We've got marine robotics labs and small survey teams asking for a torpedo-shaped underwater vehicle that can cruise a survey line, then stop, hold its depth and turn on the spot. They work from small boats with two people and one lifting hook. It has to go to 200 m and run 8 hours at 2.5 knots with the sonar on. Keep it under 60 kg and inside 1.7 m long, 550 mm wide and 550 mm high. It must find its way under water and get a satellite fix and radio contact at the surface. They use it in the sea and in lakes, and it may sit on a 40 °C deck first.

Users bring 7 kg of payload. The usual set is a forward-looking sonar (2.7 kg, 24 V, 35 W, head 146 wide and 135 high with a 74 mm can behind, four M5 holes at 96 x 70) and an acoustic modem (1.1 kg, a 60 mm tube with 63 mm end caps, 238 long, clear view upward). Give payloads 12 V at 40 W and 24 V at 100 W. It charges overnight without being opened, and a wet hand must be able to switch it off. Besides hanging on the hook, it has to take a 500 N tow from the bow, 150 N sideways on its highest point and 100 N down on its outermost fitting.

We'll build five a year. We're a small machine shop with two people to assemble, and there's no money for moulds. What we make and buy for each one should stay near €25,000, not counting the sonar, the modem and the navigation instruments.

# The design

**What 200 m and eight hours ask for**

At 200 m the sea presses with 1,025 x 9.81 x 200 = 2.0 MPa. I'll prove every hull at 3 MPa. At 200 m a 230 mm end carries 2.0 x π x 115² = 83 kN, so the hull wants to be round, with joints that the sea pushes shut.

At 2.5 knots (1.29 m/s) I expect a drag of 0.5 x 1,025 x 1.29² x 0.0415 m² x 0.7 = 25 N, with the 0.7 a guess for hull, pods and mast. That is 32 W of useful work, or about 90 W from the battery at 35% overall. Computer, radios, navigation and sonar take 68 W, say 80 W with converter losses. Eight hours then need 170 x 8 = 1.4 kWh. I choose 96 cells of 21700 size, 8 in series and 12 in parallel: 96 x 3.6 x 5.5 = 1.9 kWh at 28.8 V. The surplus covers cold, ageing and a poor drag guess.

**Stopping without fins**

Fins steer only while water flows over them, so hovering needs thrust. Two stern propellers 344 mm apart drive her and turn her on the spot. For depth I could use two vertical thrusters, which would also control pitch, but each costs another drive and 122 mm of hull. I take one, in a tunnel amidships. It has to push through the centre of gravity: weight lies only 5.5 mm below buoyancy, so she rights herself with 510 N x 0.0055 = 2.8 Nm times the sine of the tilt. A 20 N push 10 mm off centre would tilt her about 4°. Six collars therefore slide on bars in the nose to set the balance.

The tunnel sets the hull's diameter. Its bore is 100 mm, and the cables pass beside it in six 25 mm holes whose edges reach 96 mm from the axis. Inside the 230 mm hull's end recess, of 97 mm radius, they just fit. A 200 mm hull with the same joint would have 82 mm there.

From the bow the order is: flooded nose for the payload, battery tube, tunnel block, electronics tube, tail. The dry rooms lie either side of the tunnel, and users reach their instruments without opening a seal.

**Keeping the sea out**

The two tubes are 6061 aluminium, bored and turned from standard heavy tube to a 6 mm wall. Hoop stress is 2.0 x 115 / 5.5 = 42 MPa at the seal bores, where the wall is 5.5 mm. Buckling matters more: the 322 mm tube should hold about 15 MPa by the usual short-tube formula. At 3 mm that falls to about 2.6 MPa, under the proof pressure. Acetal at 6 mm would buckle near 0.6 MPa.

Where the shape needs thick walls anyway, I use acetal: the tunnel block and the tail, with its seats for mast, sockets and velocity log. It doesn't corrode and it cuts quickly. But it grows with heat, so its spigots have 0.25 mm of radial play and stay free up to 45 °C. Each tube joint has two O-rings of 4 mm cord and six radial M5 screws.

The front bulkhead is 15 mm aluminium. Taken as freely supported at 112 mm radius, it sees 1.24 x 2.0 x (112/15)² = 138 MPa at 200 m and 207 at proof, against 275 for 6061-T6. At their edges its socket holes nearly double that, past the yield at proof, so the plate must be thickened there before release.

**One thruster, three times**

A rotating shaft seal at 2 MPa wears and finally leaks into the motor. I use a magnetic coupling instead: eight poles inside a closed titanium cup, eight outside. The cup's 1 mm wall sees 2.0 x 14.7 / 1 = 29 MPa. The 3 mm between the magnets holds that wall, a 0.6 mm stainless can over the wet magnet and 0.7 mm of running gap on either side of the wall.

The motor is a bought frameless one, 0.5 Nm rated at 2,700 rpm and 0.85 Nm peak, with no gearing. At cruise each stern propeller gives 12.5 N. At half efficiency and 1,800 rpm that takes 32 W / 188 rad/s = 0.17 Nm. The coupling should slip at about 1.3 Nm, above the motor's peak, so it follows at full torque, and in a sudden jam it slips and limits the jerk. Two 688 ball bearings carry the dry shaft. Polymer bushes, wetted by the sea, carry the other one and its thrust.

All three thrusters share these parts, which keeps drawings, fixtures and spares down and serves the price. The stern pair have ducts with 1.5 mm round the 94 mm propellers, and turn opposite ways so that their torques cancel. The vertical one hangs in the tunnel. Its 68 mm pod blocks 46% of the bore, which costs thrust. The sealing cup's 56 mm seat and the screwed joint round it set that size.

**A nose skin that carries nothing**

Thermoformed shells would need a mould, and five a year can't pay for one. I print them in PA12, 3 mm thick, and paint them. They only smooth the flow: sonar and towing eye sit on an acetal ring, held by four aluminium bars screwed to the bulkhead, and the modem is clamped straight to the bulkhead. Rigid foam floats the payload. For fresh water, four collars and the three stern plates come off.

**Mast, hook and switch**

The antennas stand in a printed mast filled with resin, so it has no air to crush. Its top is 257 mm above the back. With 150 N at the top, the stem just above its foot's tenon sees 150 x 231 = 35 Nm, about 8 MPa in the PA12.

The hook takes a bail of 8 mm stainless rod over the tunnel. Its four legs run right through the block to nuts below, so the acetal is squeezed and not pulled. In 6 mm rod I'd expect 145 MPa at the crest under 520 N, which leaves too little for a boat's jerk. In 8 mm rod it is 145 x (6/8)³ = 61 MPa.

A magnet in a pull-out key works a reed switch behind solid acetal. Pulling it cuts every load, and no moving part crosses the hull.

**Wiring and building her**

Power runs down one side of the tunnel and signals mostly down the other. Six coded D-sub connectors part the looms at the tube mouths and the rear cap, each with a turn of slack. Pod leads enter through potted tubes, so a flooded pod doesn't flood the hull.

Everything inside the tubes bolts to the tunnel block. I fit the vertical thruster, bail, battery and electronics tray to it, slide the tubes on, plug in bulkhead and tail, and drive the radial screws. The rear cap closes last, and a vacuum shows whether the seals hold. Service runs backwards: a tube slides off and its contents stay put, wired. Payload, foam and shells go on afterwards.

**Against the brief**

- 200 m: to be tested at 3 MPa, once the front bulkhead is thickened at its sockets. Creep in the nose foam and in the acetal tail, round the log and mast openings, is what I'd watch, and must calculate before release.
- 8 hours at 2.5 knots: to be tested. The estimate gives 11 hours with the sonar, but just under 8 with 100 W on the 24 V supply, and about 6.5 with 40 W on the 12 V supply as well. Whether eight hours must cover that too is to be asked of the buyer; it would take 2.3 kWh.
- Hover and turning: to be tested. There is no sideways thrust, and pitch is held only by that 5.5 mm. At speed a finless hull wants to swing broadside: whether ducts and fairings steady her must be calculated, and fins added if not.
- Mass: met, 52 kg of 60 (55 with 7 kg of payload).
- Size: met, 1,523 long, 468 wide over the duct struts and 490 high, inside 1,700, 550 and 550.
- Payload: both supplies met, 12 x 3.8 = 46 W and, over two sockets, 150 - 4 = 146 W at 24 V. The usual set is 3.8 kg; the other 3.2 isn't shown. All six collars free only 0.75 kg in water, so its foam and place must be designed. Trim to be checked in the pool.
- Navigation: velocity log, compass and depth sensor are fitted; accuracy to be tested.
- Surface contact: to be tested in the sea, not met in lakes. In fresh water I expect only 0.15 kg of lift, which leaves about the top 75 mm of the mast dry. That drowns over two thirds of the 170 mm dipole for 869 MHz, so before release she must get extra foam for lakes, in the nose and in the emptied tail cone, that brings her lift there to the sea's 0.7 kg. Its shape, and how much of it goes to either end so that she lies level, have still to be worked out. Once out of the water, the mast weighs on her 389 mm behind the tunnel and tilts her bow up, so the pool must show that the dipole comes clear.
- Overnight charging: met, 66 Ah / 11 A = 6 hours plus a short taper, through a socket on the tail.
- Switching off by hand: to be tested. The key pulls out without a tool, but its O-ring's grip and the field at the reed are estimates.
- 40 °C deck: to be tested. The joints are free to 45 °C, and sun can heat a hull beyond the deck's 40, so she should lie in the shade; if the buyer, still to be asked, can't promise that, the joints need more play.
- Hook: to be tested. She weighs 510 N at rest; trapped water and a boat's jerk come on top. At three times her weight a 6 mm bail would see 145 x 1,530 / 520 = 427 MPa, and the 8 mm rod sees 427 x (6/8)³ = 180 MPa, against 210 at the softening weld. The 0.2 kg that it weighs more is saved on the collars and on the brass weights under the electronics. Each bail must be proof-loaded to twice her weight before its first lift.
- 500 N tow: to be tested. In 3 mm sheet the eye's foot would reach about 210 MPa at its screw holes, the yield of soft 316. It is of 4 mm sheet, which brings that to 210 x (3/4)² = 118 MPa, and must still be pulled in a test.
- 150 N on the mast: to be tested. The printed stem holds, at 8 MPa against some 40 for PA12, but the bonds and the acetal under the foot must still be worked out.
- 100 N on a duct: to be tested. It puts 100 x 148 / 53 = 280 N on the pod's dowel and 380 N on its feed tube. Both, and the strut welds, have yet to be sized for it.
- €25,000: not costed; parts and shop hours must be priced first. Standard tube, one thruster design and no moulds serve it.

The model doesn't have the thicker bulkhead or the extra foam for lakes yet.

There is no drop weight. Dry inside, she floats up by herself in the sea with 0.7 kg of lift. On a leak or a silent computer the vertical thruster drives her up, and once water is in, that rescue needs a live battery. Just 0.7 litres sink her, so this stays open: the buyer must be asked about a drop weight.

design.py (build123d, millimetres) builds the pieces and their assembly, and ends with product, the parts list, where each made piece names the folder of its shop programs. Its other words: bodies: what moves as one, the first standing still; joins: how the copies of a body hold; joints: a tree, each at 0 in the pose drawn; cables: drawn only; order: each copy with the way it comes from, and how far; show: about six seconds of the product at work; yearly: how many are made in a year; spec: the ratings, loads, sizes and flows of such a product; drives: what moves each axis; tools: tool points with their payload; balances: it walks, flies, swims or balances. Part 1 of 4:

FILE: design.py
"""A hovering torpedo-shaped underwater vehicle for 200 m, with two stern thrusters and a tunnel thruster.


Angles round the hull count upward from the port horizontal."""
from collections import namedtuple
from functools import cache
from math import atan2, copysign, cos, degrees, hypot, pi, radians, sin, sqrt, tan

from build123d import *


# ---------------------------------------------------------------- hull stations
HULL_R = 115
AXIS_Z = HULL_R + 2.75                            # it lies on the head of its lowest screw
NOSE_TIP, NOSE_END = 71, 461
FRONT_X, BAND_FRONT, BAND_REAR, TAIL_X = 472, 794, 916, 1196
OGIVE_X, OGIVE_R = 1342, 354                      # the tail is a tangent ogive
CAP_X, CONE_X, TIP_R = 1473, 1482, 14
HEAVE_X = (BAND_FRONT + BAND_REAR) / 2

# ---------------------------------------------------------------- hull joint: a stepped spigot with two O-rings
TUBE_BORE_R, SEAL_R, MOUTH_R = 109, 109.5, 110.5
SPIGOT, SPIGOT_PLAY = 38, 0.07                    # aluminium in aluminium, H8/f7
ACETAL_PLAY = 0.25                                # acetal outgrows the tube by 0.01 a kelvin on this radius: it is free up to 45 C
HULL_GROOVES, HULL_GROOVE_W, HULL_GROOVE_R = (20, 28.5), 5.5, 106.5  # 4 mm cord of 90 Shore: 25% squeeze on deck, 15% on the cold acetal at 200 m
HULL_RING = (2 * HULL_GROOVE_R - 0.2, 4)          # 212 x 4, as it lies stretched in its groove
JOINT_SCREW = 11                                  # from the tube's end
JOINT_ANGLES, TAIL_ANGLES = range(0, 360, 60), range(30, 360, 60)
NOTCH_ANGLES, NOTCH_W, NOTCH_DEEP = (90, 210, 330), 16, 5
CAP_NOTCH_ANGLES, CAP_NOTCH_R, CAP_NOTCH_DEEP = (30, 150, 270), 85.5, 3
FLANGE = FRONT_X - NOSE_END
LIP_END, LIP_R, BULKHEAD_FACE = -31, 111.8, -15   # from the bulkhead's shoulder

# ---------------------------------------------------------------- nose
SHELL_WALL, CROWN_R, KNUCKLE_R = 3, 190, 88
BROW_Z, CHIN_X, BROW_FILLET = 36, 188, 8
SHELL_SCREW_X = (200, 450)
UPPER_ANGLES, LOWER_ANGLES = (10, 60, 120, 170), (190, 240, 300, 350)
VENT_X, VENT_D = 179, 5
SHELL_TILT = 45                                   # the upper shell is built aslant, to fit the powder bed
TOW_SLOT = (100, 150, 6)                          # from, to, width
MODEM_X, MODEM_HEAD, MODEM_TOP, MODEM_HOLE = 416, 47, 146, 54
MODEM_FACE = (36, 0.8)                            # its transducer's face lies inside a rim
MODEM_D, MODEM_CAP_D = 60, 63                     # its tube between two end caps
FRAME_X, FRAME_T = 192, 15                        # the frame ring
BAR_D, BAR_AT, BAR_STUD = 12, ((62, 62), (58, -65)), 12  # four frame bars
FOAM_T, FOAM_DISCS, FOAM_R, FOAM_FLOOR = 35, 2, 111, -38
FOAM_BLOCK_T, FOAM_SADDLE_T, FOAM_CHEEK_T, FOAM_WAY = 56, 42, 66, 20
FOAM_BROW, FOAM_BROW_Z, EYE_ROOM = ((44, 109.5), (70, 99.5)), 46, (-29, 13, 57)  # steps ahead of the frame ring: length, radius
BROW_SCREWS, BROW_HOLE, BROW_SPACER_D = ((-45, 62), (45, 62)), 8.5, 8  # the screws tighten on spacers, not on the foam
CLAMP_Z, CLAMP_T, CLAMP_W, CLAMP_SCREW, CLAMP_GAP, CLAMP_SINK = (50, -36), 20, 94, 39, 0.5, 9
CLAMP_BACK = FRONT_X + BULKHEAD_FACE - MODEM_X
SONAR_NECK_Z, SONAR_NECK_D = 2, 74
SONAR_SCREWS = [(y, z) for y in (-48, 48) for z in (-38, 32)]
BRACKET_T, BRACKET_Y, BRACKET_Z, CHEEK_TOP, CHEEK = 2.5, 78, (-78, 44), -36, 23
EYE_T, EYE_SCREWS, EYE_Z = 4, ((-17, 71), (-17, 91)), (62, 100)  # towing eye under the slot
WET_SOCKETS = [(y, z) for z in (16, -12) for y in (-72, -46, 46, 72)]  # 7/16-20 UNF
RELIEF_VALVES, NOSE_BOND = ((-60, 40), (60, 40)), (0, -30)  # the valves let out the gas of a failed cell
WET_THREAD = 11.11
# Trim: the weight lies 5.5 mm under the buoyancy, with 0.7 kg of lift in sea water. Six collars, 0.86 kg, slide 100 mm on the lower bars: 14 degrees of pitch.
# For fresh water four collars and the stern plates come off, which leaves her with 0.15 kg of lift; a payload takes the place of collars.
TRIM_X, TRIM_R, TRIM_L, TRIM_COUNT = 336, 20, 19, 3  # slotted collars, so many on each lower bar
STERN_PLATES, STERN_PLATE_T, STERN_PLATE_R, STERN_PLATE_TOP = 3, 4, 62, -8  # in the flooded tail cone
STERN_STUDS, STERN_STUD_L = ((-30, -32), (30, -32)), 35
KEEL_D, KEEL_L, KEEL_AT = 25, 65, ((-32, -89), (32, -89))

# ---------------------------------------------------------------- middle block and bail
BAND_HALF = (BAND_REAR - BAND_FRONT) / 2
TUNNEL_D, MOUTH_FILLET = 100, 5
RECESS_R, RECESS_X = 97, BAND_HALF + 18
LOOM_WAYS, LOOM_D = [(y * s, z) for s in (-1, 1) for y, z in ((74, 38), (76, 6), (76, -26))], 25
STUD_D, STUD_LEAD_IN, STUD_GROOVES = 8, 9.4, (31, 39)  # the heave pod hangs on two shouldered studs, each with two O-rings in a reamed bore
STUD_TIP, STUD_END, STUD_SLOT = 9, 14, (1, 1.5)   # M4 in the pod, M5 and a screwdriver's slot on the dry side
HEAVE_PLATE = (44, 26, 2.5)                       # shuts the feed tube in, and spreads the studs' pull on the acetal
HEAVE_SPRING = 1.1                                # a pair of disc springs under each nut, 1.5 high when free, follows the plastics as they shrink in the cold
DOME_NOTCH, DOME_NOTCH_R, DOME_NOTCH_T = 6, 28, 24  # two notches for a pin spanner, which turns the heave dome from above
DOME_NOTCH_ANGLES = (15, 195)
FEED_COLLAR, FEED_STUB = (14, 2), 10              # the heave feed tube is drawn out by a groove in its stub
LEG_X, LEG_Y, LEG_SEAT, LEG_HOLE, SEAT_D, BUSH_FLANGE = 49, 50, 100.5, 11, 20, 2
BAIL_D, BAIL_KNEE, BAIL_FORK, BAIL_APEX = 8, 116, (33, 137), 171
BAIL_BEND, ARCH_R, LEG_END = 16, 22, -113     # cold-drawn rod: 180 MPa at the crest under three times the vehicle's weight
KEY_ANGLE, KEY_PEG, KEY_TIP = 143, 18, 12.6       # the peg tapers below its ring, so that a pull on the lanyard can't wedge it
REED_AT, REED_L = (66, 62), 80                    # the reed lies dry, 18 under the magnet and 9 aft of it, in about 6 mT
KEY_RING, KEY_DEEP, KEY_MAGNET = -3, 12.5, (10, 5)  # an O-ring keeps the key in

# ---------------------------------------------------------------- tail
TAIL_BORE_R, RIB_R, RIB, CAP_R = 90, 70, (1283, 1350), 72
CAP_SPIGOT, CAP_GROOVES, CAP_GROOVE_W, CAP_FLOOR = 22, (-18, -11), 4, -4
CAP_SCREW_R, CAP_ANGLES, CAP_PLAY = 80, range(0, 360, 60), 0.15  # room for the cold acetal to shrink
CLOCK_PIN, DVL_PIN = (3, 8), -37                  # dowels clock the compass on the rear cap, and the velocity log
CONE_SCREW_R, CONE_ANGLES, CONE_SEAT, CONE_SINK_D = 76, (30, 150, 210, 330), 6, 11
CONE_VENTS, CONE_VENT_D = (22, 96), 6
DVL_X, DVL_D, DVL_NECK, DVL_SEAT, DVL_NUT_SEAT, DVL_NUT_ROOM = 1269, 82, 64, -101, -91, 82
DVL_THREAD, DVL_NUT, DVL_TOMMY = (62, 1.5), (78, 24), 17  # the nut's tommy holes face the tail's mouth
MAST_X, MAST_SEAT, MAST_FOOT, MAST_STEM, MAST_HEAD = 1244, 111, (78, 32, 4), (62, 23, 9), (73, 40, 12)
MAST_H, WINDOW_H, MAST_CAP_H, LAMP_ROOM = 241, 14, 6, (60, 28, 6)
MAST_SCREWS, MAST_WAY, MAST_WAY_D, MAST_SEAL = (-19, 19), -21, 11, (69, 23)
MAST_FOOT_T, MAST_TENON, MAST_TENON_TOP, MAST_FEED_D = 5, (54, 13, 6), 30, 8
MAST_GALLERY, MAST_SADDLE, MAST_SADDLE_Z = (52, 12, 26), (60, 40), 84
MAST_PORT_D, MAST_NECK = 16, 10                   # the mast's socket stands down through the hull, its neck potted in the foot
SADDLE_EAR, SADDLE_EAR_X, SADDLE_EAR_T = (11, 47, 52), 18, 8  # inner, outer and lower edge of the ears that carry the stern pods' sockets
POD_PLUGS = {"red": (18, 58), "yellow": (29, 58), "blue": (40, 58), "grey": (20, 69), "green": (33, 69)}  # y and z on an ear
Connector = namedtuple("Connector", "socket_d socket_l pin_d pin_l plug_d plug_l")
MAST_CONNECTOR = Connector(15, MAST_SEAT - MAST_SADDLE_Z, 12, 10, 15, 28)  # push-pull
BULLET, HALL_CONNECTOR = Connector(5.5, 18, 3.5, 8, 4.5, 14), Connector(7.5, 18, 4.5, 8, 6, 14)
FEED_WAY_D = 8                                    # a pod's plugs pass the hull one after another
PATCH, PATCH_PLAY, HOOD_WALL = (18, 6), 0.2, 2    # the GNSS antenna and its hood
PATCH_LEAD, PATCH_LEAD_D, PATCH_SLOT = (-7, 5), 3, 8  # its lead goes down through the lamp board, and along a slot to the cable way
ANTENNA_X, LAMP_PAD = (0, 19), 1.5
DECK_X, DECK_Y, DECK_Z, DECK_W = 1306, 24, 108, 28
DECK_HOLE, DECK_STEM, DECK_NUT_Z = 16.5, 66, 52
TAIL_EYE_X, TAIL_EYE_Z, TAIL_EYE_SCREW, TAIL_EYE_PLATE = 1465, 87, 22, (14, 58, 4)

# ---------------------------------------------------------------- thruster; stations from the tip of its dome
POD_X, POD_Y, POD_R = 1229, 172, 34
HOUSING_T, RING_T, POD_TAIL_T, NUT_T = 37, 151, 161, 214
RING_BORE_R, RING_ANGLES = 32.5, (45, 135, 225, 315)
WALL_T, FEED_T, FLAT_Y, MOUNT_Z = (56, 82), 69, 29, 13.5
FLAT_T = (WALL_T[0] + 5, WALL_T[1])                        # 5 of wall to both dry rooms
POD_MOUTH_T, POD_MOUTH_R = 146, 28.75                      # the cup's O-ring passes clear of the screw holes
STATOR_T, STATOR_L, STATOR_D, ROTOR_D, ROTOR_BORE = 90, 22, 50, 27, 16  # frameless motor
PLATE_T, CUP_T, CUP_FLANGE, BAY_R = 120, 127, 9, 28
MAGNET_T, MAGNET_L = 139, 14
INNER_MAGNET, OUTER_MAGNET = (26, 20), (38, 32)            # eight poles across a gap of 3
CAN_BORE_R, CAN_FLANGE, CAN_LAP = 15.4, 1.5, 3             # the wet magnet's can runs 0.7 from the cup
SHAFT_R, BEARING_R, BEARING_W, FRONT_BEARING_T = 4, 8, 5, 77  # bearings 688
BELL_R, CHAMBER_R = 20.7, 21.5
BELL_FACE_T, BUSH_T, PIN_T = 166.3, (167.5, 198), 203.3
BUSH_BORE, BUSH_D, THRUST_D, THRUST_T = 10, 12, 18, 1.5
SHOULDER_T = BUSH_T[1] + 1.2                               # the nut clamps hub and thrust washer on it, and leaves 0.4 of end play
HUB_T = SHOULDER_T + THRUST_T
FEED_D, FEED_L, FEED_SEAT, FEED_GROOVES = 10, 52, 10, (2.5, 45)
FEED_BORE, FEED_LEAD_IN, FEED_POTTING = 5.5, 11.6, 40
WIRE_WAY_Y, WIRE_WAY_D = 14, 8
DUCT_T, DUCT_L, DUCT_R, DUCT_END_R, THROAT_R, DUCT_SCREW = 193, 48, 58, 52, 48.5, 7.5
STRUT_D, STRUT_FOOT, STRUT_FLAT, STRUT_ANGLES = 4, 8, 8, (0, 90, 180, 270)  # rods, welded along the ring and hammered flat on the duct
PROP_R, PROP_PITCH, BLADES, HUB_R = 47, 70, 3, 11.5
BLADE = ((9, 15, 3.6), (18, 23, 3), (28, 32, 2.4), (38, 36, 2), (44, 31, 1.7), (49, 19, 1.5))  # radius, chord, thickness
STRAP_T, STRAP_W, STRAP_GAUGE, STRAP_ANGLE, STRAP_FOOT = 101, 24, 0.8, 16, 8
STRAP_PAD, STRAP_DRAW = (13, 2.5), 0.3            # pads keep its feet flat; it is cut short, so that its screws draw it tight
DOWEL_T, DOWEL = 16, (8, 20)                      # with the feed tube, it keeps the pod from pitching
FAIRING_SCREWS, FAIRING_SEAT = ((-1, 46), (54, 46), (128, 49)), 3
FAIRING_DRAINS, FAIRING_DRAIN_D = ((25, 47), (102, 47)), 3
FAIRING_GRIP = 16                                 # under the heads of the pod's screws

# ---------------------------------------------------------------- battery: 8S12P of 21700 cells, 28.8 V, 66 Ah, 1.9 kWh
CELL_D, CELL_L, CELL_BUTTON, CELL_BORE = 21.7, 71, (8, 0.6), 21.9  # the largest sleeved cell; silicone beds a smaller one, and the plates' tongues bend to it
CELL_PITCH, ROW_PITCH, FIRST_ROW, FIRST_CELL = 23.4, 20.3, -81.2, 12
LOWER_ROWS, UPPER_ROWS = ((0, 1), (0, 1, 2), (0, 1, 3), (0, 1, 2, 3)), ((0, 1, 2, 3),) * 3
PACK_R, PACK_TOP, HOLDER_TOP, HOLDER_EAR = 108.5, 80, 54, 18
HOLDER_T, END_T, DIVIDER_T, BUS_T, PACK_FOOT = 10, 12, 10, 0.3, 42
TIE_RODS = [(s * y, z) for s in (-1, 1) for y, z in ((FIRST_CELL + 2 * CELL_PITCH, FIRST_ROW + 2 * ROW_PITCH), (47, 66))]
TIE_HOLE, TIE_ROD_L = 5.2, 240                    # the rods centre the pack
SPACER_L = CELL_L - 2 * HOLDER_T
LAYER = CELL_L + 2 * BUS_T + DIVIDER_T
PACK_REAR = HEAVE_X - RECESS_X - PACK_FOOT
PACK_X = PACK_REAR - 2 * END_T - 2 * LAYER + DIVIDER_T
LAYER_X = [PACK_X + END_T + BUS_T + k * LAYER for k in range(2)]
BUS_RIM, BUS_WINDOW, BUS_PAD, BUS_NECK = 8.5, 14, 7, 0.8  # each cell vents through a window, and is welded to a tongue whose neck melts at about 30 A
FLUE_W, FLUE_DEEP, FLUE_TOP = 16, 4, 62           # flues behind the windows lead the gas out over the pack, to the relief valves
TAB_TOP, SLEEVE_Z, SLEEVE_L, SLEEVE_WALL = 64, 55, 18, 0.5
Tab = namedtuple("Tab", "y width lead")
TERMINAL_TAB, SENSE_TAB = Tab(FIRST_CELL + CELL_PITCH / 2, 14, 4), Tab(FIRST_CELL + 2.5 * CELL_PITCH, 6, 1.2)  # terminals at the pack's two ends, taps at the divider
CABLE_TIE, CABLE_TIE_Z, CABLE_TIE_SPAN, LEAD_HOLE = (2.5, 1), 69, 20, 3

# ---------------------------------------------------------------- electronics, from the tray's front face
TRAY_X, TRAY_Z, TRAY_T, TRAY_L, TRAY_W, TONGUE_W = HEAVE_X + RECESS_X, -22, 3, 214, 180, 124
TRAY_SCREW_Y, TRAY_RING_Z, TRAY_RING_T, TRAY_DECK = 53, -42, 4, (24, 202)
BOARD_T, STANDOFF_L, BOARD_SPACER, OUTLET_SPACER = 1.6, 10, 12, 4
POWER_BOARD, DRIVER_BOARD, GUARD_BOARD, LAMP_BOARD, LEAK_BOARD = (78, 160), (90, 56), (110, 120), (56, 25), (16, 32)
BOARD_EDGE, LEAK_Z, LEAK_HOLE, GUARD_Z = 4.5, -97, 11.5, -5
LAMP_HOLES, LAMP_HOLE_D, LAMP_WAY, LEAK_PLUG = ((-14, 9), (14, -9)), 2.4, (MAST_WAY - 1, 0, 6), (3, 0)
POWER_AT, DRIVERS_AT = (66, 0), [(154, y) for y in (-60, 0, 60)]
POWER_PLUGS = {"battery": (-27, 64), "drives": [(30, y) for y in (48, 16, -36)], "converters": [(-30, -31), (-30, -44)],
               "key": (-26, -60), "leaks": [(-22, -72), (-9, -72)], "lamp": (6, -72), "link": (22, -72)}
DRIVER_PLUGS = {"supply": (-38, 0), "motor": (39, 0), "hall": (-25, 23), "link": (-25, -23)}
GUARD_PLUGS = {"pack": (41, -34), "out": (41, 34), "charge": (-3, 51), "cells": (-20, 0), "thermistor": (-17, 34), "link": (-8, -54)}
OUTLET_BOARD, OUTLETS_AT = (56, 28), [(161, y) for y in (-30, 0, 30)]  # for the spare socket, the sonar and the modem
OUTLET_PLUGS = {"in": (14.5, 5), "out": (14.5, -5), "control": (-22, 4)}  # in and out are the halves of one plug
COMPUTER, CONVERTER, LINK, IMU, UNIT_EDGE = (96, 90), (58, 37), (72, 36), (47, 44), 5.4  # the converters are quarter bricks
COMPUTER_HOLES = ((-42.86, -40), (-42.86, 40), (42.86, -37.47), (42.86, 36.2))  # PC/104
COMPUTER_AT, IMU_Z, IMU_H = (82, 0), -22, 14      # the compass sits on the rear cap, 340 from the nearest motor bridge
CONVERTERS_AT, RADIO_AT, SWITCH_AT = [(66, -68), (150, -68)], (66, 68), (154, 68)
FAN, FAN_Z, FAN_PITCH, FAN_HOLE = (60, 15), 18, 50, 57
PANEL_W, PANEL_Z, FINGER_Z, RING_BOND_Z = 94, (-33, 52), 102, -77
SUB_FLANGE, SUB_CUT, SUB_SCREW, SUB_HOOD = (53, 12.5, 1), (41.4, 11.4), 23.5, 34  # D-sub, shell B
RING_SOCKETS = {"port": (-29, -60, 0), "starboard": (29, -60, 0), "services": (-38, 10, 90), "mast": (38, 10, 90)}  # y, z, turn
NOSE_SOCKET, CAP_SOCKET, SOCKET_SPACER, LUG_T, FINGER_T = (78, 10, 90), (0, 42, 0), 28, 0.5, 0.3

PITCH = {2.5: 0.45, 3: 0.5, 4: 0.7, 5: 0.8, 6: 1, 8: 1.25, 10: 1.5, WET_THREAD: 1.27, 16: 1.5}
UP = (Align.CENTER, Align.CENTER, Align.MIN)
DOWN = (Align.CENTER, Align.CENTER, Align.MAX)
FORE, AFT, ABOVE, BELOW = (-1, 0, 0), (1, 0, 0), (0, 0, 1), (0, 0, -1)


# ================================================================ helpers
def spot(point, out):
    """The place of a screw, or of its hole: z points out of the work."""
    return Plane(point, x_dir=(0, 1, 0) if abs(out[0]) > 0.5 else (1, 0, 0), z_dir=out).location


def along(x):
    """Lays a part that is drawn along Z on the X axis."""
    return spot((x, 0, 0), AFT)


def around(x, angle, r=HULL_R):
    """A place on a round body along X."""
    out = (0, -cos(radians(angle)), sin(radians(angle)))
    return spot((x, r * out[1], r * out[2]), out)


def on_face(x, r, angles, out):
    """A circle of places on an end face."""
    return [spot(around(x, a, r).position, out) for a in angles]


def socket_spot(x, y, z, turn, out=AFT):
    return spot((x, y, z), out) * Rot(0, 0, turn)


def socket_screws(sockets, rise=0):
    return [place * Pos(s * SUB_SCREW, 0, rise) for place in sockets for s in (-1, 1)]


def corners(size, centre=(0, 0), edge=BOARD_EDGE):
    return [(centre[0] + u * (size[0] / 2 - edge), centre[1] + v * (size[1] / 2 - edge)) for u in (-1, 1) for v in (-1, 1)]


def diagonal(size, centre=(0, 0)):
    return corners(size, centre, UNIT_EDGE)[::3]


def ogive(x):
    """The tail's radius at a station."""
    return sqrt(OGIVE_R**2 - (x - OGIVE_X) ** 2) - OGIVE_R + HULL_R


def backward(path):
    """A path run the other way. A point's third number is the radius of the arc that ends there, clockwise if positive."""
    turned_round = path[::-1]
    return [turned_round[0][:2], *((*b[:2], -a[2]) if len(a) > 2 else b[:2] for a, b in zip(turned_round, turned_round[1:]))]


def flipped(path):
    """A path mirrored end for end, still running toward +x."""
    return backward([(-p[0], p[1], *(-r for r in p[2:])) for p in path])


def shifted(path, dx):
    return [(p[0] + dx, *p[1:]) for p in path]


def outline(path, plane=Plane.XY):
    """The face inside a closed path."""
    with BuildSketch(plane) as sketch:
        with BuildLine():
            for a, b in zip(path, path[1:] + path[:1]):
                if hypot(a[0] - b[0], a[1] - b[1]) > 1e-6:
                    RadiusArc(a[:2], b[:2], b[2]) if len(b) > 2 else Line(a[:2], b[:2])
        make_face()
    return sketch.sketch


def slots(runs, width, plane=Plane.XY):
    """Round-ended slots, each between two points."""
    with BuildSketch(plane) as sketch:
        for a, b in runs:
            SlotCenterPoint(((a[0] + b[0]) / 2, (a[1] + b[1]) / 2), b, width)
    return sketch.sketch


Profile = namedtuple("Profile", "outside inside grooves", defaults=((), ()))  # (x, r) paths toward +x; grooves (x, width, root radius)


def lathe(profile):
    """Revolves a turned piece about X and sinks its grooves."""
    inside = profile.inside or [(profile.outside[0][0], 0), (profile.outside[-1][0], 0)]
    revolve(outline([*profile.outside, *backward(inside)]), Axis.X)
    for x, width, root in profile.grooves:
        revolve(outline([(x, root), (x, root + 6), (x + width, root + 6), (x + width, root)]), Axis.X, mode=Mode.SUBTRACT)


def upright(path, mode=Mode.ADD):
    """Revolves an (r, z) path about Z."""
    revolve(outline(path, Plane.XZ), Axis.Z, mode=mode)


Bore = namedtuple("Bore", "place d depth tap tap_depth sink ream", defaults=(0, 0, 0, 0))


def tapped(places, size, depth, through=0):
    """Tapped holes, drilled two pitches deeper than their thread."""
    return [Bore(p, round(size - PITCH[size] + 0.001, 1), through or depth + 2 * PITCH[size], size, depth) for p in places]


def drilled(places, d, depth, sink=0):
    return [Bore(p, d, depth, sink=sink) for p in places]


def reamed(places, d, depth, sink=0):
    return [Bore(p, round(d - (0.2 if d <= 13 else 0.5), 1), depth, sink=sink, ream=d) for p in places]


@cache
def drill_shape(d, depth, tap, tap_depth, sink, ream):
    r, mouth = (ream or d) / 2, max(tap, sink, ream, d) / 2
    steps = [(mouth, -tap_depth), (r, -tap_depth)] if tap else [(mouth, 0), (r, r - mouth)] if sink else []
    with BuildPart() as shape:
        upright([(0, 1), (mouth, 1), *steps, (r, -depth), (d / 2, -depth), (0, -depth - 0.3 * d)])
    return shape.part


def drill(bores):
    add([b.place * drill_shape(*b[1:]) for b in bores], mode=Mode.SUBTRACT)


def thread(d, start, end, male=False, pitch=None):
    return {"male": male, "d": d, "pitch": pitch or PITCH[d], "from": start, "to": end}


# ================================================================ standard parts
def hex_socket(across, top, deep):
    with BuildSketch(Plane.XY.offset(top)) as socket:
        RegularPolygon(across / 2, 6, major_radius=False)
    extrude(socket.sketch, -deep, mode=Mode.SUBTRACT)


def shank(d, length):
    return [(d / 2, -length + 0.12 * d), (0.38 * d, -length), (0, -length)]


def make_button_screw(d, length):
    head, high, key = {3: (5.7, 1.65, 2), 5: (9.5, 2.75, 3), 6: (10.5, 3.3, 4)}[d]
    with BuildPart() as screw:
        upright([(0, high), (0.21 * head, high), (head / 2, 0.15 * high, 0.5 * head), (head / 2, 0), (d / 2, 0), *shank(d, length)])
        hex_socket(key, high, 0.6 * high)
    return screw.part


def make_cap_screw(d, length):
    head, key = {3: (5.5, 2.5), 4: (7, 3), 5: (8.5, 4), 6: (10, 5)}[d]
    with BuildPart() as screw:
        upright([(0, d), (0.45 * head, d), (head / 2, 0.9 * d), (head / 2, 0), (d / 2, 0), *shank(d, length)])
        hex_socket(key, d, 0.55 * d)
    return screw.part


def make_countersunk_screw(d, length):
    with BuildPart() as screw:
        upright([(0, 0), (1.12 * d, 0), (d / 2, -0.62 * d), *shank(d, length)])
        hex_socket(0.625 * d, 0, 0.44 * d)
    return screw.part


def make_tapping_screw(d, length):
    with BuildPart() as screw:
        upright([(0, 0.83 * d), (0.62 * d, 0.83 * d), (0.95 * d, 0.48 * d), (0.95 * d, 0), (d / 2, 0), (d / 2, 0.8 * d - length), (0.1 * d, -length), (0, -length)])
        with Locations((0, 0, 0.83 * d)):
            for turn in (0, 90):
                Box(d, 0.2 * d, 0.4 * d, rotation=(0, 0, turn), align=DOWN, mode=Mode.SUBTRACT)
    return screw.part


def make_set_screw(d, length):
    with BuildPart() as screw:
        upright([(0, 0), (d / 2, 0), *shank(d, length)])
        hex_socket(d / 2, 0, 0.6 * d)
    return screw.part


def make_threaded_rod(d, length):
    with BuildPart() as rod:
        upright([(0, 0), (d / 2, 0), *shank(d, length)])
    return rod.part


def hexagon(across, high):
    with BuildSketch() as flats:
        RegularPolygon(across / 2, 6, major_radius=False)
    extrude(flats.sketch, high)


DOME_NUTS = {6: (10, 4.9, 7.5, 12), 8: (13, 6.4, 8.9, 14)}  # DIN 986: across flats, and the heights of hexagon, collar and dome


def make_dome_nut(d):
    across, flats, collar, high = DOME_NUTS[d]
    r = 0.43 * across
    with BuildPart() as nut:
        hexagon(across, flats)
        Cylinder(0.48 * across, collar, align=UP)
        upright([(0, high), (r, high - 0.62 * r, 1.12 * r), (r, collar), (0, collar)])
        Cylinder(d / 2, high - 2.5, align=UP, mode=Mode.SUBTRACT)
    return nut.part


def make_lock_nut():
    with BuildPart() as nut:
        hexagon(8, 4.7)
        Cylinder(3.7, 6.2, align=UP)
        Cylinder(2.5, 6.2, align=UP, mode=Mode.SUBTRACT)
    return nut.part


def make_sleeve(outer, bore, length, start=0):
    """A washer, spacer, standoff, insert or bearing ring."""
    with BuildPart() as sleeve:
        with BuildSketch(Plane.XY.offset(start)):
            Circle(outer / 2)
            Circle(bore / 2, mode=Mode.SUBTRACT)
        extrude(amount=length)
    return sleeve.part


def make_pin(d, length):
    """A dowel, disc magnet or potted rod."""
    with BuildPart() as pin:
        Cylinder(d / 2, length, align=UP)
        chamfer(pin.edges().filter_by(GeomType.CIRCLE), 0.2)
    return pin.part


def make_round_socket(size):
    """From its mouth."""
    with BuildPart() as socket:
        Cylinder(size.socket_d / 2, size.socket_l, align=DOWN)
        Cylinder(size.pin_d / 2, size.pin_l + 0.5, align=DOWN, mode=Mode.SUBTRACT)
    return socket.part


def make_round_plug(size):
    """From its socket's mouth."""
    with BuildPart() as plug:
        r = size.plug_d / 2
        upright([(0, size.plug_l), (0.6 * r, size.plug_l), (r, 0.7 * size.plug_l), (r, 0), (size.pin_d / 2, 0), (size.pin_d / 2, -size.pin_l), (0, -size.pin_l)])
    return plug.part


def make_o_ring(bore, cord):
    with BuildPart() as ring:
        Torus((bore + cord) / 2, cord / 2)
    return ring.part


# ================================================================ pressure hull
def spigot(shoulder, play=ACETAL_PLAY):
    """The hull joint's male side, running toward +x."""
    mouth, seal = MOUTH_R - play, SEAL_R - play
    return shifted([(0, mouth), (15.5, mouth), (18.5, seal), (SPIGOT - 2, seal), (SPIGOT, seal - 0.7)], shoulder)


def hull_grooves(shoulder, way):
    return [(shoulder + way * (u + HULL_GROOVE_W / 2) - HULL_GROOVE_W / 2, HULL_GROOVE_W, HULL_GROOVE_R) for u in HULL_GROOVES]


def joint_screws(shoulder, way, angles=JOINT_ANGLES, r=HULL_R):
    return [around(shoulder + way * JOINT_SCREW, a, r) for a in angles]


def tube_profile(length):
    mouth = [(0, MOUTH_R + 0.4), (1, MOUTH_R), (16, MOUTH_R), (19.5, SEAL_R), (SPIGOT + 3, SEAL_R), (SPIGOT + 5, TUBE_BORE_R)]
    return Profile([(0, HULL_R - 0.5), (0.5, HULL_R), (length - 0.5, HULL_R), (length, HULL_R - 0.5)], [*mouth, *shifted(flipped(mouth), length)])


def tube_holes(length, rear_angles):
    return drilled([*joint_screws(0, 1), *joint_screws(length, -1, rear_angles)], 5.5, 6)


def hull_tube(length, rear_angles):
    with BuildPart() as tube:
        lathe(tube_profile(length))
        with Locations(*(around(x, a) for x in (0, length) for a in NOTCH_ANGLES)):  # pry notches
            Box(2 * NOTCH_DEEP, NOTCH_W, 16, mode=Mode.SUBTRACT)
        drill(tube_holes(length, rear_angles))
    return tube.part


FRONT_TUBE, REAR_TUBE = (BAND_FRONT - FRONT_X, JOINT_ANGLES), (TAIL_X - BAND_REAR, TAIL_ANGLES)


def make_front_tube():
    return hull_tube(*FRONT_TUBE)


def make_rear_tube():
    return hull_tube(*REAR_TUBE)


BARS = [(s * y, z) for y, z in BAR_AT for s in (-1, 1)]
CLAMP_SCREWS = [(y, z) for z in CLAMP_Z for y in (-CLAMP_SCREW, CLAMP_SCREW)]
NOSE_ANODE = (0, -84)
BULKHEAD = Profile(
    [(LIP_END, LIP_R - 0.5), (LIP_END + 0.5, LIP_R), (-FLANGE, LIP_R), (-FLANGE, HULL_R), (0, HULL_R), *spigot(0, SPIGOT_PLAY)],
    [(LIP_END, 104), (BULKHEAD_FACE, 104), (BULKHEAD_FACE, 0), (0, 0), (0, 80), (6, 80), (6, 95), (17, 95), (23, 102), (SPIGOT, 102)],
    hull_grooves(0, 1))


def bulkhead_spots(points):
    return [spot((BULKHEAD_FACE, y, z), FORE) for y, z in points]


BULKHEAD_HOLES = [
    *tapped(joint_screws(0, 1, r=MOUTH_R), 5, 9),
    *tapped([around(SHELL_SCREW_X[1] - FRONT_X, a, LIP_R) for a in UPPER_ANGLES + LOWER_ANGLES], 5, 9.6, through=10),
    *tapped(bulkhead_spots(WET_SOCKETS), WET_THREAD, 17.8, through=19),
    *tapped(bulkhead_spots(RELIEF_VALVES), 10, 18.2),
    *tapped([spot((0, *NOSE_BOND), AFT)], 3, 6.5),
    *tapped(bulkhead_spots(BARS), 8, BAR_STUD + 2),
    *tapped(bulkhead_spots([*CLAMP_SCREWS, NOSE_ANODE]), 5, 8.3)]


def make_front_bulkhead():
    with BuildPart() as bulkhead:
        revolve(outline([*BULKHEAD.outside, *backward(BULKHEAD.inside[3:]), *backward(BULKHEAD.inside[:3])]), Axis.X)
        for x, width, root in BULKHEAD.grooves:
            revolve(outline([(x, root), (x, HULL_R), (x + width, HULL_R), (x + width, root)]), Axis.X, mode=Mode.SUBTRACT)
        drill(BULKHEAD_HOLES)
    return bulkhead.part


HEAVE_FEED_Z = HULL_R - FEED_T
LEGS = [(x, y) for x in (-LEG_X, LEG_X) for y in (-LEG_Y, LEG_Y)]
BLOCK_END = BAND_HALF + SPIGOT
BLOCK_HALF = [(BAND_HALF - 0.5, HULL_R), (BAND_HALF, HULL_R - 0.5), *spigot(BAND_HALF)]
BLOCK_RECESS = [(RECESS_X, 0), (RECESS_X, RECESS_R), (BLOCK_END, RECESS_R)]
BLOCK = Profile([*flipped(BLOCK_HALF), *BLOCK_HALF], (), [*hull_grooves(-BAND_HALF, -1), *hull_grooves(BAND_HALF, 1)])
HEAVE_SCREWS = [spot((RECESS_X, y, HEAVE_FEED_Z), AFT) for y in (-MOUNT_Z, MOUNT_Z)]
TRAY_SCREWS = [spot((RECESS_X, y, 0), AFT) for y in (-TRAY_SCREW_Y, TRAY_SCREW_Y)]
HEAVE_FEED_SPOT, REED_SPOT = spot((RECESS_X, 0, HEAVE_FEED_Z), AFT), spot((RECESS_X, *REED_AT), AFT)
BLOCK_HOLES = [
    *tapped([*joint_screws(-BAND_HALF, -1, r=MOUTH_R), *joint_screws(BAND_HALF, 1, r=MOUTH_R)], 5, 12.8),
    *drilled([spot((RECESS_X, y, z), AFT) for y, z in LOOM_WAYS], LOOM_D, 2 * RECESS_X + 1),
    *drilled([spot((x, y, s * LEG_SEAT), (0, 0, s)) for x, y in LEGS for s in (1, -1)], LEG_HOLE, LEG_SEAT + 1),
    *tapped([spot((-RECESS_X, y, z), FORE) for y, z in TIE_RODS], 5, 13.5),
    *tapped(TRAY_SCREWS, 5, 14.5),
    *reamed(HEAVE_SCREWS, STUD_D, 36, STUD_LEAD_IN),
    *reamed([HEAVE_FEED_SPOT * Pos(0, 0, -FEED_COLLAR[1])], FEED_D, 30, FEED_LEAD_IN),
    *tapped([REED_SPOT], 10, 13, through=REED_L + 1),
    *reamed([around(0, KEY_ANGLE)], KEY_PEG, KEY_DEEP + 1, KEY_PEG + 1.6)]


def tunnel_band():
    """The middle block as it leaves the lathe, with the tunnel and its rounded mouths."""
    with BuildPart() as band:
        lathe(BLOCK)
        Cylinder(TUNNEL_D / 2, 3 * HULL_R, mode=Mode.SUBTRACT)
        fillet([e for e in band.edges(Select.LAST) if e.geom_type == GeomType.BSPLINE], MOUTH_FILLET)
    return band.part


def make_middle_block():
    with BuildPart() as block:
        add(tunnel_band())
        for recess in (BLOCK_RECESS, flipped(BLOCK_RECESS)):
            revolve(outline([*recess, (max((p[0] for p in recess), key=abs), 0)]), Axis.X, mode=Mode.SUBTRACT)
        with Locations(*(spot((x, y, s * LEG_SEAT), (0, 0, s)) for x, y in LEGS for s in (1, -1))):
            Cylinder(SEAT_D / 2, 12, align=UP, mode=Mode.SUBTRACT)
        with Locations(HEAVE_FEED_SPOT):
            Cylinder(FEED_COLLAR[0] / 2 + 0.1, FEED_COLLAR[1], align=DOWN, mode=Mode.SUBTRACT)
        drill(BLOCK_HOLES)
    return block.part


TAIL_L = CAP_X - TAIL_X
TAIL_SKIN = [(0.5, HULL_R), (OGIVE_X - TAIL_X, HULL_R), (TAIL_L, ogive(CAP_X), OGIVE_R)]
TAIL_FRONT_BORE = [(-SPIGOT, TAIL_BORE_R + 1), (1 - SPIGOT, TAIL_BORE_R), (RIB[0] - TAIL_X, TAIL_BORE_R), (RIB[0] - TAIL_X, RIB_R)]
TAIL_CHAMBER = (RIB[1] - TAIL_X, 76, 88)  # start, length and radius
TAIL_REAR_BORE = [(RIB[1] - TAIL_X, RIB_R), (RIB[1] - TAIL_X, CAP_R), (TAIL_L - 2, CAP_R), (TAIL_L, CAP_R + 0.7)]
TAIL = Profile([*flipped(spigot(0)), (0, HULL_R - 0.5), *TAIL_SKIN], [*TAIL_FRONT_BORE, *TAIL_REAR_BORE], hull_grooves(0, -1))
STRAP_ANGLES = (STRAP_ANGLE, -STRAP_ANGLE, 180 - STRAP_ANGLE, 180 + STRAP_ANGLE)
FEED_X = POD_X + FEED_T
FEED_FLOOR = POD_Y - FLAT_Y + FEED_SEAT - FEED_L
DECK_FLAT, EYE_FLAT = (DECK_X - 19 - TAIL_X, 110, DECK_W + 2), (TAIL_EYE_X - TAIL_X, TAIL_EYE_PLATE[0] + 2)
DVL_LEAD_IN = (0.8, 0.8 / tan(radians(30)))  # wide, deep
TAIL_HOLES = [
    *tapped(joint_screws(0, -1, TAIL_ANGLES, MOUTH_R), 5, 12.8),
    *tapped([around(POD_X + STRAP_T - TAIL_X, a) for a in STRAP_ANGLES], 5, 18),
    *reamed([around(POD_X + DOWEL_T - TAIL_X, a) for a in (0, 180)], DOWEL[0], DOWEL[1] / 2 + 0.5),
    *drilled([around(FEED_X - TAIL_X, a) for a in (0, 180)], FEED_WAY_D, HULL_R - RIB_R + 2),
    *reamed([around(FEED_X - TAIL_X, a) for a in (0, 180)], FEED_D, HULL_R - FEED_FLOOR + 0.5, FEED_LEAD_IN),
    *drilled([spot((MAST_X + x - TAIL_X, 0, MAST_SEAT), ABOVE) for x in MAST_SCREWS], 6.4, 23),
    *drilled([spot((MAST_X - TAIL_X, 0, MAST_SEAT), ABOVE)], MAST_PORT_D, 23),
    *reamed([spot((DVL_X + DVL_PIN - TAIL_X, 0, DVL_SEAT), BELOW), *on_face(TAIL_L, CAP_SCREW_R, [90], AFT)], CLOCK_PIN[0], CLOCK_PIN[1] / 2 + 0.5),
    *drilled([spot((DECK_X - TAIL_X, y, DECK_Z), ABOVE) for y in (-DECK_Y, DECK_Y)], DECK_HOLE, 48),
    *tapped([spot((TAIL_EYE_X - TAIL_X, y, TAIL_EYE_Z), ABOVE) for y in (-TAIL_EYE_SCREW, TAIL_EYE_SCREW)], 5, 11.2),
    *tapped(on_face(TAIL_L, CAP_SCREW_R, CAP_ANGLES, AFT), 4, 12.2)]


def make_tail_section():
    with BuildPart() as tail:
        lathe(TAIL)
        with Locations(along(TAIL_CHAMBER[0])):
            Cylinder(TAIL_CHAMBER[2], TAIL_CHAMBER[1], align=UP, mode=Mode.SUBTRACT)
        with BuildSketch(Plane.XY.offset(MAST_SEAT)):  # the mast's seat
            with Locations((MAST_X - TAIL_X, 0)):
                RectangleRounded(MAST_FOOT[0] + 0.6, MAST_FOOT[1] + 0.6, MAST_FOOT[2])
        extrude(amount=6, mode=Mode.SUBTRACT)
        with BuildSketch(Plane.XY.offset(MAST_SEAT)):  # its O-ring groove
            with Locations((MAST_X - TAIL_X, 0)):
                SlotOverall(MAST_SEAL[0] + 2.7, MAST_SEAL[1] + 2.7)
                SlotOverall(MAST_SEAL[0] - 2.7, MAST_SEAL[1] - 2.7, mode=Mode.SUBTRACT)
        extrude(amount=-1.55, mode=Mode.SUBTRACT)
        with BuildSketch(Plane.XY.offset(DECK_Z)):  # flats for the deck connectors
            with Locations(*((DECK_FLAT[0] + DECK_FLAT[1] / 2, s * (DECK_Y + 5)) for s in (-1, 1))):
                RectangleRounded(DECK_FLAT[1], DECK_FLAT[2] + 10, 4)
        extrude(amount=8, mode=Mode.SUBTRACT)
        with Locations((EYE_FLAT[0] + 5, 0, TAIL_EYE_Z)):  # flat for the tail eye
            Box(EYE_FLAT[1] + 10, 100, 12, align=UP, mode=Mode.SUBTRACT)
        with Locations((DVL_X - TAIL_X, 0, DVL_SEAT)):  # the velocity log's seat
            Cylinder(DVL_D / 2 + 0.25, 20, align=DOWN, mode=Mode.SUBTRACT)
            Cylinder(DVL_NECK / 2, 20, align=UP, mode=Mode.SUBTRACT)
            Cone(DVL_NECK / 2 + DVL_LEAD_IN[0], DVL_NECK / 2, DVL_LEAD_IN[1], align=UP, mode=Mode.SUBTRACT)
        with Locations((DVL_X - TAIL_X, 0, DVL_NUT_SEAT)):  # back spot face for its nut
            Cylinder(DVL_NUT_ROOM / 2, 36, align=UP, mode=Mode.SUBTRACT)
        with BuildSketch(Plane.YZ.offset(TAIL_L)):  # pry notches for the rear cap
            for angle in CAP_NOTCH_ANGLES:
                with PolarLocations(CAP_NOTCH_R + NOTCH_W / 2, 1, 180 - angle):
                    RectangleRounded(NOTCH_W, NOTCH_W, 2.5)
        extrude(amount=-CAP_NOTCH_DEEP, mode=Mode.SUBTRACT)
        drill(TAIL_HOLES)
    return tail.part


CAP_T = CONE_X - CAP_X
CAP_RECESS = [(-CAP_SPIGOT, CAP_R - 8), (CAP_FLOOR, CAP_R - 8), (CAP_FLOOR, 0)]
REAR_CAP = Profile(
    [(-CAP_SPIGOT, CAP_R - 0.8), (1.5 - CAP_SPIGOT, CAP_R - CAP_PLAY), (0, CAP_R - CAP_PLAY), (0, ogive(CAP_X)), (CAP_T, ogive(CONE_X), OGIVE_R)],
    [*CAP_RECESS, (CAP_T, 0)], [(x, CAP_GROOVE_W, CAP_R - 2.4) for x in CAP_GROOVES])
CAP_SCREWS, CONE_SCREWS = on_face(CAP_T, CAP_SCREW_R, CAP_ANGLES, AFT), on_face(CAP_T, CONE_SCREW_R, CONE_ANGLES, AFT)
DEPTH_SENSOR_AT, VACUUM_PORT_AT, TAIL_ANODE_AT = (spot((CAP_T, y, z), AFT) for y, z in ((-24, 22), (24, 22), (0, 48)))
STERN_STUD_SPOTS, CAP_BOND = [spot((CAP_T, y, z), AFT) for y, z in STERN_STUDS], spot((CAP_FLOOR, -46, -4), FORE)
IMU_AT = spot((CAP_FLOOR, 0, IMU_Z), FORE)
IMU_SCREWS = [IMU_AT * Pos(x, y) for x, y in diagonal(IMU)]
REAR_CAP_HOLES = [
    *drilled(CAP_SCREWS, 4.5, CAP_T + 1, sink=9),
    *tapped(CONE_SCREWS, 5, CAP_T + 1.8),
    *tapped([DEPTH_SENSOR_AT, VACUUM_PORT_AT], 10, 16.2),
    *tapped([TAIL_ANODE_AT, *STERN_STUD_SPOTS], 5, 8.3),
    *tapped([*IMU_SCREWS, CAP_BOND], 3, 6.5),
    *tapped(socket_screws([socket_spot(CAP_FLOOR, *CAP_SOCKET, FORE)]), 3, 7),
    *drilled(on_face(0, CAP_SCREW_R, [90], FORE), CLOCK_PIN[0] + 0.1, CLOCK_PIN[1] / 2 + 0.5, sink=4)]


def make_rear_cap():
    with BuildPart() as cap:
        lathe(REAR_CAP)
        drill(REAR_CAP_HOLES)
    return cap.part


TIP_CENTRE = OGIVE_X + sqrt((OGIVE_R - TIP_R) ** 2 - (OGIVE_R - HULL_R) ** 2)
TIP_BLEND = OGIVE_X + (TIP_CENTRE - OGIVE_X) * OGIVE_R / (OGIVE_R - TIP_R)
CONE_L = TIP_CENTRE + TIP_R - CONE_X
CONE = Profile(
    [(0, ogive(CONE_X)), (TIP_BLEND - CONE_X, ogive(TIP_BLEND), OGIVE_R), (CONE_L, 0, TIP_R)],
    [(0, 66), (24, 66), (60, 45), (88, 20), (88, 0), (CONE_L, 0)])  # flooded hollow
CONE_HOLES = [
    *drilled(on_face(CONE_SEAT, CONE_SCREW_R, CONE_ANGLES, AFT), 5.5, CONE_SEAT + 1),
    *drilled([spot((x, 0, s * ogive(CONE_X + x)), (u, 0, s * w)) for x, (u, w) in zip(CONE_VENTS, ((0.45, 0.89), (0.66, 0.75))) for s in (1, -1)], CONE_VENT_D, 18)]  # vents above, drains below


def make_tail_cone():
    with BuildPart() as cone:
        revolve(outline([*CONE.outside, *backward(CONE.inside[:-1])]), Axis.X)
        with BuildSketch(Plane.YZ.offset(CONE_SEAT)):  # recesses for its screws
            for angle in CONE_ANGLES:
                with PolarLocations(CONE_SCREW_R + 10, 1, 180 - angle):
                    SlotCenterToCenter(20, CONE_SINK_D)
        extrude(amount=40, mode=Mode.SUBTRACT)
        drill(CONE_HOLES)
    return cone.part


# ================================================================ nose
def nose_skin(wall=0):
    """The blunt nose, from its tip aft: a crown, a knuckle and the barrel."""
    rise = (HULL_R - KNUCKLE_R) / (CROWN_R - KNUCKLE_R)
    run, crown = sqrt(1 - rise**2), CROWN_R - wall
    return [(wall, 0), (CROWN_R - crown * run, crown * rise, crown), (CROWN_R - (CROWN_R - KNUCKLE_R) * run, HULL_R - wall, KNUCKLE_R - wall), (NOSE_END - NOSE_TIP, HULL_R - wall)]


def shell_screws(angles, origin):
    return [around(x - origin, a) for x in SHELL_SCREW_X for a in angles]


def make_upper_shell():
    with BuildPart() as shell:
        revolve(outline([*nose_skin(), *backward(nose_skin(SHELL_WALL))]), Axis.X, 180)
        chin = CHIN_X - NOSE_TIP  # the sonar looks out under the brow
        extrude(outline([(-5, -5), (-5, BROW_Z), (chin - BROW_FILLET, BROW_Z), (chin, BROW_Z - BROW_FILLET, BROW_FILLET), (chin, -5)], Plane.XZ), 2 * HULL_R, both=True, mode=Mode.SUBTRACT)
        with BuildSketch(Plane.XY.offset(BROW_Z + 20)):
            with Locations((MODEM_X - NOSE_TIP, 0)):
                Circle(MODEM_HOLE / 2)
            with Locations(((TOW_SLOT[0] + TOW_SLOT[1]) / 2 - NOSE_TIP, 0)):
                SlotOverall(TOW_SLOT[1] - TOW_SLOT[0], TOW_SLOT[2])
        extrude(amount=HULL_R, mode=Mode.SUBTRACT)
        drill(drilled(shell_screws(UPPER_ANGLES, NOSE_TIP), 5.5, 5))
        drill(drilled([around(VENT_X - NOSE_TIP, a) for a in UPPER_ANGLES[1:3]], VENT_D, 5))
    with BuildPart() as nested:
        add(shell.part, rotation=(0, SHELL_TILT, 0))
    return nested.part


def make_lower_shell():
    length, inner = NOSE_END - CHIN_X, HULL_R - SHELL_WALL
    with BuildPart() as shell:
        revolve(outline([(0, inner), (0, HULL_R), (length, HULL_R), (length, inner)]), Axis.X, -180)
        for s in (-1, 1):  # the joggle that laps the upper shell
            lap = [(HULL_R - 2, -11), (HULL_R - 0.6, -11), (HULL_R + 2.2, -4), (HULL_R + 2.2, 3), (HULL_R + 1.2, 4), (HULL_R + 0.2, 4), (HULL_R + 0.2, -1), (HULL_R - 2, -1)]
            extrude(outline([(s * y, z) for y, z in lap], Plane.YZ), length, dir=AFT)
        drill(drilled(shell_screws(LOWER_ANGLES, CHIN_X), 5.5, 5))
        drill(drilled([around(x, 270) for x in (60, 130, 200)], 10, 5))  # drains
    return shell.part


FRAME_WINDOWS = [(0, SONAR_NECK_Z, SONAR_NECK_D + 6), (-82, 0, 34), (82, 0, 34), (0, -76, 44), (22, 80, 26)]  # y, z, diameter
FRAME_HOLES = [
    *tapped([around(SHELL_SCREW_X[0] - FRAME_X, a, LIP_R) for a in UPPER_ANGLES + LOWER_ANGLES], 5, 12.2),
    *drilled([spot((0, y, z), FORE) for y, z in BARS], 6.6, FRAME_T + 1, sink=13.5),
    *drilled([spot((FRAME_T, y, z), AFT) for y, z in SONAR_SCREWS], 5.5, FRAME_T + 1, sink=11.3),
    *tapped([spot((0, y, z), FORE) for y, z in EYE_SCREWS + BROW_SCREWS], 5, FRAME_T + 1.8)]


def make_frame_ring():
    with BuildPart() as ring:
        with BuildSketch(Plane.YZ):
            Circle(LIP_R)
            for y, z, d in FRAME_WINDOWS:
                with Locations((y, z)):
                    Circle(d / 2, mode=Mode.SUBTRACT)
        extrude(amount=FRAME_T)
        drill(FRAME_HOLES)
    return ring.part


BAR_L = FRONT_X + BULKHEAD_FACE - FRAME_X - FRAME_T
BAR = Profile([(0, BAR_D / 2), (BAR_L, BAR_D / 2), (BAR_L, 4), (BAR_L + BAR_STUD - 0.8, 4), (BAR_L + BAR_STUD, 3.2)], (), [(BAR_L, 2.65, 3.1)])
BAR_HOLES = [*tapped([spot((0, 0, 0), FORE)], 6, 17), *drilled([around(BAR_L / 2, 90, BAR_D / 2)], 4, BAR_D + 1)]  # a tommy bar turns it in


def make_frame_bar():
    with BuildPart() as bar:
        lathe(BAR)
        drill(BAR_HOLES)
    return bar.part


FOAM_CABLE_D, FOAM_FILLET = 30, 10
FOAM_CHEEK = [(33, HULL_R), (33, 79), (49, 61), (49, 30), (HULL_R, 30), (HULL_R, HULL_R)]  # clear of the modem, its clamp and the plugs


def make_foam_disc():
    with BuildPart() as foam:
        with BuildSketch(Plane.YZ):
            Circle(FOAM_R)
            with Locations((0, SONAR_NECK_Z)):
                Circle(SONAR_NECK_D / 2 + 2, mode=Mode.SUBTRACT)
            with Locations(*BARS):
                Circle(BAR_D / 2 + 0.25, mode=Mode.SUBTRACT)
        extrude(amount=FOAM_T)
    return foam.part

def make_foam_block():
    """The slice behind the sonar's can, with channels in which the trim weights slide."""
    with BuildPart() as foam:
        with BuildSketch(Plane.YZ):
            Circle(FOAM_R)
            with Locations((0, SONAR_NECK_Z)):
                Circle(FOAM_CABLE_D / 2, mode=Mode.SUBTRACT)
            with Locations(*BARS[:2]):
                Circle(BAR_D / 2 + 0.25, mode=Mode.SUBTRACT)
            for y, z in BARS[2:]:
                SlotCenterPoint((1.25 * y, 1.25 * z), (y, z), 2 * TRIM_R + 3, mode=Mode.SUBTRACT)
        extrude(amount=FOAM_BLOCK_T)
    return foam.part


def make_foam_saddle():
    """The slice ahead of the modem, open below for the payload's cables."""
    with BuildPart() as foam:
        with BuildSketch(Plane.YZ):
            Circle(FOAM_R)
            with Locations((0, FOAM_FLOOR)):
                Rectangle(3 * FOAM_R, FOAM_R, align=(Align.CENTER, Align.MAX), mode=Mode.SUBTRACT)
            with Locations((0, SONAR_NECK_Z - 40)):
                SlotCenterToCenter(80, SONAR_NECK_D + 4, rotation=90, mode=Mode.SUBTRACT)
            with Locations((0, WET_SOCKETS[2][1])):
                SlotOverall(2 * WET_SOCKETS[2][0] + 4, FOAM_WAY, mode=Mode.SUBTRACT)
            with Locations(*BARS[:2]):
                Circle(BAR_D / 2 + 0.25, mode=Mode.SUBTRACT)
        extrude(amount=FOAM_SADDLE_T)
    return foam.part


def make_foam_cheek():
    """Fills the room beside the modem, on an upper bar."""
    with BuildPart() as foam:
        with BuildSketch(Plane.YZ) as section:
            Polygon(*FOAM_CHEEK, align=None)
            fillet(section.vertices().sort_by_distance((*FOAM_CHEEK[2], 0))[0], FOAM_FILLET)
            Circle(FOAM_R, mode=Mode.INTERSECT)
            with Locations(BARS[1]):
                Circle(BAR_D / 2 + 0.25, mode=Mode.SUBTRACT)
        extrude(amount=FOAM_CHEEK_T)
    return foam.part


def brow_section(radius):
    with BuildSketch(Plane.YZ) as section:
        Circle(radius)
        with Locations((0, FOAM_BROW_Z)):
            Rectangle(2 * HULL_R, HULL_R, align=(Align.CENTER, Align.MIN), mode=Mode.INTERSECT)
        with Locations((EYE_ROOM[0], EYE_ROOM[2])):
            RectangleRounded(EYE_ROOM[1] - EYE_ROOM[0], HULL_R, FOAM_FILLET, align=Align.MIN, mode=Mode.SUBTRACT)
        with Locations(*BROW_SCREWS):
            Circle(BROW_HOLE / 2, mode=Mode.SUBTRACT)
    return section.sketch


def make_foam_brow():
    """Fills the room over the sonar, round the towing eye."""
    with BuildPart() as foam:
        for length, radius in FOAM_BROW:
            extrude(brow_section(radius), length, dir=FORE)
    return foam.part


def make_modem_clamp():
    with BuildPart() as clamp:
        with BuildSketch():
            with Locations((CLAMP_GAP, 0)):
                Rectangle(CLAMP_BACK - CLAMP_GAP, CLAMP_W, align=(Align.MIN, Align.CENTER))
            Circle(MODEM_D / 2, mode=Mode.SUBTRACT)
        extrude(amount=CLAMP_T / 2, both=True)
        with Locations(*(spot((CLAMP_BACK, y, 0), AFT) for y in (-CLAMP_SCREW, CLAMP_SCREW))):
            Cylinder(2.75, CLAMP_BACK, align=DOWN, mode=Mode.SUBTRACT)
            Cylinder(5, CLAMP_SINK, align=DOWN, mode=Mode.SUBTRACT)
    return clamp.part


def angle_section(gauge, radius, long_leg, short_leg):
    """An L of bent sheet with its outer corner at the origin, the legs along +x and +y."""
    outer = radius + gauge
    return [(long_leg, 0), (outer, 0), (0, outer, outer), (0, short_leg), (gauge, short_leg), (gauge, outer), (outer, gauge, -radius), (long_leg, gauge)]


BRACKET_WEB = BRACKET_Y - 9
BRACKET_HOLES = [(0, SONAR_NECK_Z, SONAR_NECK_D + 2), *((y, z, 5.5) for y, z in SONAR_SCREWS), *((y, z, 15) for y, z in BARS[2:]), *((y, -58, 30) for y in (-22, 22))]  # two clear the frame's screws, two lighten it


def make_sonar_bracket():
    with BuildPart() as bracket:
        with BuildSketch(Plane.YZ):
            with Locations((0, sum(BRACKET_Z) / 2)):
                Rectangle(2 * BRACKET_WEB, BRACKET_Z[1] - BRACKET_Z[0])
            for y, z, d in BRACKET_HOLES:
                with Locations((y, z)):
                    Circle(d / 2, mode=Mode.SUBTRACT)
        extrude(amount=-BRACKET_T)
        cheek = extrude(outline(angle_section(BRACKET_T, BRACKET_T, CHEEK, 10), Plane((0, BRACKET_Y, BRACKET_Z[0]), x_dir=FORE, z_dir=ABOVE)), CHEEK_TOP - BRACKET_Z[0], dir=ABOVE)
        mirror(cheek, Plane.XZ)
    return bracket.part


TOW_EYE = [(-8, EYE_Z[0]), (-56, EYE_Z[0]), (-56, EYE_Z[1] - 6, 16), (-30, EYE_Z[1]), (-8, EYE_Z[1])]
TOW_HOLE, TOW_FOOT = (-56, EYE_Z[0] + 16, 16), 28
# countersunk from both sides, so that its edges don't cut the pendant
TOW_BORES = drilled([spot((TOW_HOLE[0], s * EYE_T / 2, TOW_HOLE[1]), (0, s, 0)) for s in (-1, 1)], TOW_HOLE[2], EYE_T, sink=TOW_HOLE[2] + 2)


def make_towing_eye():
    with BuildPart() as eye:
        extrude(outline(angle_section(EYE_T, EYE_T, 8, TOW_FOOT), Plane((0, EYE_T / 2, EYE_Z[0]), x_dir=FORE, z_dir=ABOVE)), EYE_Z[1] - EYE_Z[0], dir=ABOVE)
        extrude(outline(TOW_EYE, Plane.XZ), EYE_T / 2, both=True)
        drill(TOW_BORES)
        drill(drilled([spot((-EYE_T, y, z), FORE) for y, z in EYE_SCREWS], 5.5, EYE_T + 1))
    return eye.part


SONAR_X = FRAME_X - BRACKET_T


def make_sonar():
    """A forward-looking multibeam sonar, from its mounting face: curved receiver, projector under it, electronics can behind."""
    with BuildPart() as sonar:
        extrude(outline([(0, -73), (-34, -73), (-38, -66), (-52, -66), (-56, -62), (-56, 62, 66), (-52, 66), (-38, 66), (-34, 73), (0, 73)], Plane.XY.offset(-47)), 93, dir=ABOVE)
        extrude(outline([(-50, -61), (-59, -61), (-59, 61, 65), (-50, 61)], Plane.XY.offset(-45)), 52, dir=ABOVE)
        extrude(outline([(-4, -48), (-40, -48), (-40, 48, 48.1), (-4, 48)], Plane.XY.offset(-47)), 42, dir=BELOW)
        fillet(sonar.edges().group_by(Axis.Z)[0], 3)
        with Locations(spot((0, 0, SONAR_NECK_Z), AFT)):
            Cylinder(SONAR_NECK_D / 2, 84, align=UP)
            Cylinder(9, 110, align=UP)
        with Locations(*(spot((0, y, z), AFT) for y, z in SONAR_SCREWS)):
            Cylinder(2.5, 11, align=DOWN, mode=Mode.SUBTRACT)
    return sonar.part


def make_modem():
    with BuildPart() as modem:
        head, cap, tube = MODEM_HEAD / 2, MODEM_CAP_D / 2, MODEM_D / 2
        top, bottom = CLAMP_Z[0] + CLAMP_T / 2 + 0.1, CLAMP_Z[1] - CLAMP_T / 2 - 0.1
        face, floor = MODEM_FACE[0] / 2, MODEM_TOP - MODEM_FACE[1]
        upright([(0, floor), (face, floor), (face, MODEM_TOP), (head - 4, MODEM_TOP), (head, MODEM_TOP - 4, 4), (head, 100), (cap, 94), (cap, top), (tube, top),
                 (tube, bottom), (cap, bottom), (cap, -74), (9, -74), (9, -92), (0, -92)])
    return modem.part


TRIM_SLOT = BAR_D + 0.4
TRIM = Profile([(0, TRIM_R - 1), (1, TRIM_R), (TRIM_L - 1, TRIM_R), (TRIM_L, TRIM_R - 1)], [(0, TRIM_SLOT / 2), (TRIM_L, TRIM_SLOT / 2)])
TRIM_SCREW_ANGLE = 330                            # 60 degrees from the slot: it drives the bar into the slot's end
TRIM_HOLE = tapped([around(TRIM_L / 2, TRIM_SCREW_ANGLE, TRIM_R)], 6, 16.2, through=17.8)
